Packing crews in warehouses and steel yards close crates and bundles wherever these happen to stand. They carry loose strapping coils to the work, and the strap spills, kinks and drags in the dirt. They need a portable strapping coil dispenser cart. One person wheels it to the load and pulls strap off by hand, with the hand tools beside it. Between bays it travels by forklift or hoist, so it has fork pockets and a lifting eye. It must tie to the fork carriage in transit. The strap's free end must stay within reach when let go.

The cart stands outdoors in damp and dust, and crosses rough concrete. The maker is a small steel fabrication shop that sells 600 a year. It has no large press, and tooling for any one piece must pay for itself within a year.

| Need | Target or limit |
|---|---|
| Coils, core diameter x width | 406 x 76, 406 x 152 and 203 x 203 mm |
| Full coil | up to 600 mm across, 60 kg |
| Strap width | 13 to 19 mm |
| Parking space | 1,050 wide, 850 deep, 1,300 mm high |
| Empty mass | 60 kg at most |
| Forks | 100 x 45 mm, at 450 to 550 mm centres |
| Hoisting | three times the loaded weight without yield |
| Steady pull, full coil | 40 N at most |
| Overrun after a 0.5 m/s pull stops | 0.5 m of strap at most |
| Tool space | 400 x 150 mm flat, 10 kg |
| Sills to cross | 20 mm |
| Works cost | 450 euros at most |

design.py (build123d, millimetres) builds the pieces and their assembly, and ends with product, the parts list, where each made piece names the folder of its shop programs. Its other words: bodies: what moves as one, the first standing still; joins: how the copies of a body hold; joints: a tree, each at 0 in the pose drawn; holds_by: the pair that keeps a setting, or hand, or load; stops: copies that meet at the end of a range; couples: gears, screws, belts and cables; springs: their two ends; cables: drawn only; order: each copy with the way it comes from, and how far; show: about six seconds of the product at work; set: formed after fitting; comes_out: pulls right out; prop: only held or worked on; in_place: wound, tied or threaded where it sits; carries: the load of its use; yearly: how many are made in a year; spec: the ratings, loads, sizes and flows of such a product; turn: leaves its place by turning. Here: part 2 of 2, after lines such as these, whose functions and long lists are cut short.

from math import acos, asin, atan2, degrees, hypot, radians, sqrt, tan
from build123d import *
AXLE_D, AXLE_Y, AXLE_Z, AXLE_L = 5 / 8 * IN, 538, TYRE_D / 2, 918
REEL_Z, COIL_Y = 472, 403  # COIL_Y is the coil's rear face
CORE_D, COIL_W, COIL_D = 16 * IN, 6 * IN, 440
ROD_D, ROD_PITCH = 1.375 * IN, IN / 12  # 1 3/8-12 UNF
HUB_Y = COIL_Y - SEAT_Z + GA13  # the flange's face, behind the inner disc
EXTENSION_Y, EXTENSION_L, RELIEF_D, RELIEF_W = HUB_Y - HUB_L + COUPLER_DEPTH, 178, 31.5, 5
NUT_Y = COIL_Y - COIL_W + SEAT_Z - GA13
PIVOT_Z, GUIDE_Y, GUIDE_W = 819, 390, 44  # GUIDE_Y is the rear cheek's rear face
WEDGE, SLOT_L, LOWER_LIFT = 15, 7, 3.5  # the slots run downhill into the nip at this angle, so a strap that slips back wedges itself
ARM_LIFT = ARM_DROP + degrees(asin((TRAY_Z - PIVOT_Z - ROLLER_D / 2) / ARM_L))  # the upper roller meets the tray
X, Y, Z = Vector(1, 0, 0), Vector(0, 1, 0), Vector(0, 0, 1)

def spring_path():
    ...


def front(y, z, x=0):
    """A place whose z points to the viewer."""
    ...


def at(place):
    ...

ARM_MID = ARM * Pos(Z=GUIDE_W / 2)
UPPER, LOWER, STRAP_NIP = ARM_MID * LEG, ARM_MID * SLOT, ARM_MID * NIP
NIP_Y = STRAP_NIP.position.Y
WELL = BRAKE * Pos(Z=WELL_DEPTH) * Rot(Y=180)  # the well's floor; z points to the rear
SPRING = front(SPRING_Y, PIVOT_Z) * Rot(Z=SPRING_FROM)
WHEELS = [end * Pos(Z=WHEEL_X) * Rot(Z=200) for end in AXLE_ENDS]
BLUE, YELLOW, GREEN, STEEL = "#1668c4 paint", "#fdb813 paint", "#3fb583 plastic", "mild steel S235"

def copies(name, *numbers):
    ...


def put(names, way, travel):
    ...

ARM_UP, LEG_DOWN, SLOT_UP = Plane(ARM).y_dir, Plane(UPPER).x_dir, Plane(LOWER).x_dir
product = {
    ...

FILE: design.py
    "joints": [
        {"name": "reel", "type": "hinge", "on": "frame", "moves": "reel", "at": [0, HUB_Y, REEL_Z], "axis": [0, -1, 0]},
        # The nut runs on the extension for coils of 6 and 8 inches, and on the bare hub for those of 3; its range here is for the 6 inch coil
        {"name": "nut", "type": "screw", "on": "reel", "moves": "nut", "at": [0, NUT_Y, REEL_Z], "axis": [0, -1, 0], "pitch": ROD_PITCH,
         "range": [0, 360 * (NUT_Y - EXTENSION_Y + EXTENSION_L) / ROD_PITCH], "comes_out": True},
        {"name": "guide", "type": "hinge", "on": "frame", "moves": "guide", "at": at(ARM_MID), "axis": [0, -1, 0], "range": [0, ARM_LIFT]},
        {"name": "upper roller", "type": "hinge", "on": "guide", "moves": "upper roller", "at": at(UPPER), "axis": [0, -1, 0]},
        {"name": "brake roller", "type": "hinge", "on": "guide", "moves": "brake roller", "at": at(WELL), "axis": [0, -1, 0], "holds_by": ["Brake washer-2", "Roller bush-4"]},
        # The lower roller's weight runs it down its slots against the rubber, and a pull on the strap rolls it up. It turns all round; its range is one turn here
        {"name": "lower roller", "type": "turn-slide", "on": "guide", "moves": "lower roller", "at": at(LOWER), "axis": list(SLOT_UP), "about": [0, -1, 0],
         "range": {"slide": [0, LOWER_LIFT], "turn": [-180, 180]}, "holds_by": "load"},
        *[{"name": name, "type": "hinge", "on": "frame", "moves": name, "at": at(wheel), "axis": [1, 0, 0]} for name, wheel in zip(("right wheel", "left wheel"), WHEELS)],
    ],
    "stops": [
        {"joint": "nut", "at": 0, "between": ["Wing nut-1", "Disc-2"]},
        {"joint": "guide", "at": 0, "between": ["Brake roller-1", "Disc-1"]},
        {"joint": "guide", "at": ARM_LIFT, "between": ["Upper roller-1", "Tray-1"]},
        {"joint": "lower roller.slide", "at": 0, "between": ["Lower roller-1", "Upper roller-1"]},
        {"joint": "lower roller.slide", "at": LOWER_LIFT, "between": ["Grooved pin-1", "Guide bracket-1"]},
    ],
    "couples": [{"follows": "brake roller", "drive": "reel", "between": ["Brake roller-1", "Disc-1"], "friction": True}],
    "springs": [{"copy": "Guide spring-1", "from": ["frame", at(SPRING * Pos(spring_path() @ 0))], "to": ["guide", at(SPRING * Pos(spring_path() @ 1))]}],
    "order": [
        {"put": ["Fork pocket-1"]}, put(copies("Pocket strap", 1, 2), -Z, 20), put(["Front member-1", "Rear member-1"], -X, 30),
        put("Fork pocket-2", -X, 30), put(copies("Pocket strap", 3, 4), -Z, 20),
        put("Post-1", Z, 100), put("Gusset-1", Y, 100), put(copies("Axle bracket", 1, 2), Z, 30), put("Foot tread-1", Y, 100),
        put(["Spindle-1", "Guide stub-1"], -Y, 60), put("Tray-1", -Y, 200), put("Handle-1", Z, 40), put("Lifting eye-1", Z, 80),
        put("Tray end-1", X, 30), put("Tray end-2", -X, 30), put("Quick link-1", Y, 20),
        put("Axle-1", X, AXLE_L),
        *[step for n, way in ((1, X), (2, -X)) for step in (
            put(f"Wheel spacer-{n}", way, 130), put([f"{part}-{n}" for part in ("Tyre", "Rim", "Wheel bearings", "Grease nipple")], way, 130),
            put(f"Axle washer-{n}", way, 30), put(f"Axle cotter-{n}", Z, 45))],
        put("Guide spring-1", -Y, 120), put("Spring pin-2", -X, 30),
        {"group": "inner disc", "steps": [{"put": ["Hub-1"]}, put("Disc-1", -Y, 120), put("Hub nipple-1", Z, 10)]},
        put("Spacer bush-1", -Y, 160), put("@inner disc", -Y, 150), put("Thrust washer-1", -Y, 20), put("Spring pin-1", Z, 40),
        {"group": "upper roller", "steps": [{"put": ["Upper roller-1"]}, put("Roller bush-1", -Y, 15), put("Roller bush-2", Y, 15)]},
        {"group": "brake roller", "steps": [{"put": ["Brake roller-1"]}, put("Roller bush-3", -Y, 15), put("Roller bush-4", Y, 30)]},
        {"group": "guide", "steps": [
            {"put": ["Guide bracket-1"]}, put("Rear cheek-1", Y, 20), put("Cross bar-1", LEG_DOWN, 20), put("Lower roller-1", ARM_UP + X, 50), put("Grooved pin-1", -Y, 60),
            put("@upper roller", ARM_UP, 70), put("Roller pin-1", -Y, 120), put("Brake washer-1", Y, 70), put("@brake roller", Y, 70), put("Brake washer-2", Y, 40),
            put("Brake spring-1", Y, 40), put("Nut washer-1", Y, 20), put("Brake nut-1", Y, 20),
            put("Pin washer-1", -Y, 20), put("Pin cotter-1", ARM_UP, 30), put("Pivot collar-1", Z, 50)]},
        {"put": ["@guide"], "turn": {"at": at(ARM_MID), "axis": [0, -1, 0], "angle": 15}, "from": [0, -1, 0], "travel": 130},
        put("Collar screw-1", Z, 14),
        put("Rod extension-1", -Y, 70), put("Set screw-1", Z, 15), put("Strapping coil-1", -Y, 260), put("Disc-2", -Y, 130), put("Wing nut-1", -Y, 130),
        {"put": ["Safety chain-1"], "in_place": "threaded"},
    ],
    "cables": [{"d": 3, "finish": GREEN, "through": [
        ["frame", at(front(NIP_Y, REEL_Z) * Rot(Z=50) * Pos(X=COIL_D / 2 + 2)), [-0.8, 0, 0.6]], ["frame", [59, NIP_Y, 724], [0.1, 0, 1]],
        ["guide", at(STRAP_NIP), list(Plane(STRAP_NIP).y_dir)], ["guide", [130, GUIDE_Y - 5, 826], [0.6, 0.5, 0.5]], ["frame", [276, 520, 942], [0.65, 0.6, 0.45]]]}],
    "show": [
        {"move": {"guide": 12, "lower roller.slide": LOWER_LIFT}, "seconds": 0.6},
        {"move": {"reel": 450, "upper roller": 3100}, "seconds": 2.4, "steady": True},
        {"move": {"guide": 0, "lower roller.slide": 0, "reel": 500}, "seconds": 1},
        {"move": {"nut": 720}, "seconds": 1}, {"move": {"nut": 0}, "seconds": 1},
    ],
    "carries": [{"on": ["Disc-1", "Disc-2"], "newtons": 670}],
    "spec": {"size": [965, 672, 1243], "grams": 54800, "loads": [{"on": "Lifting eye-1", "newtons": 1180, "way": [0, 0, 1]}]},
}
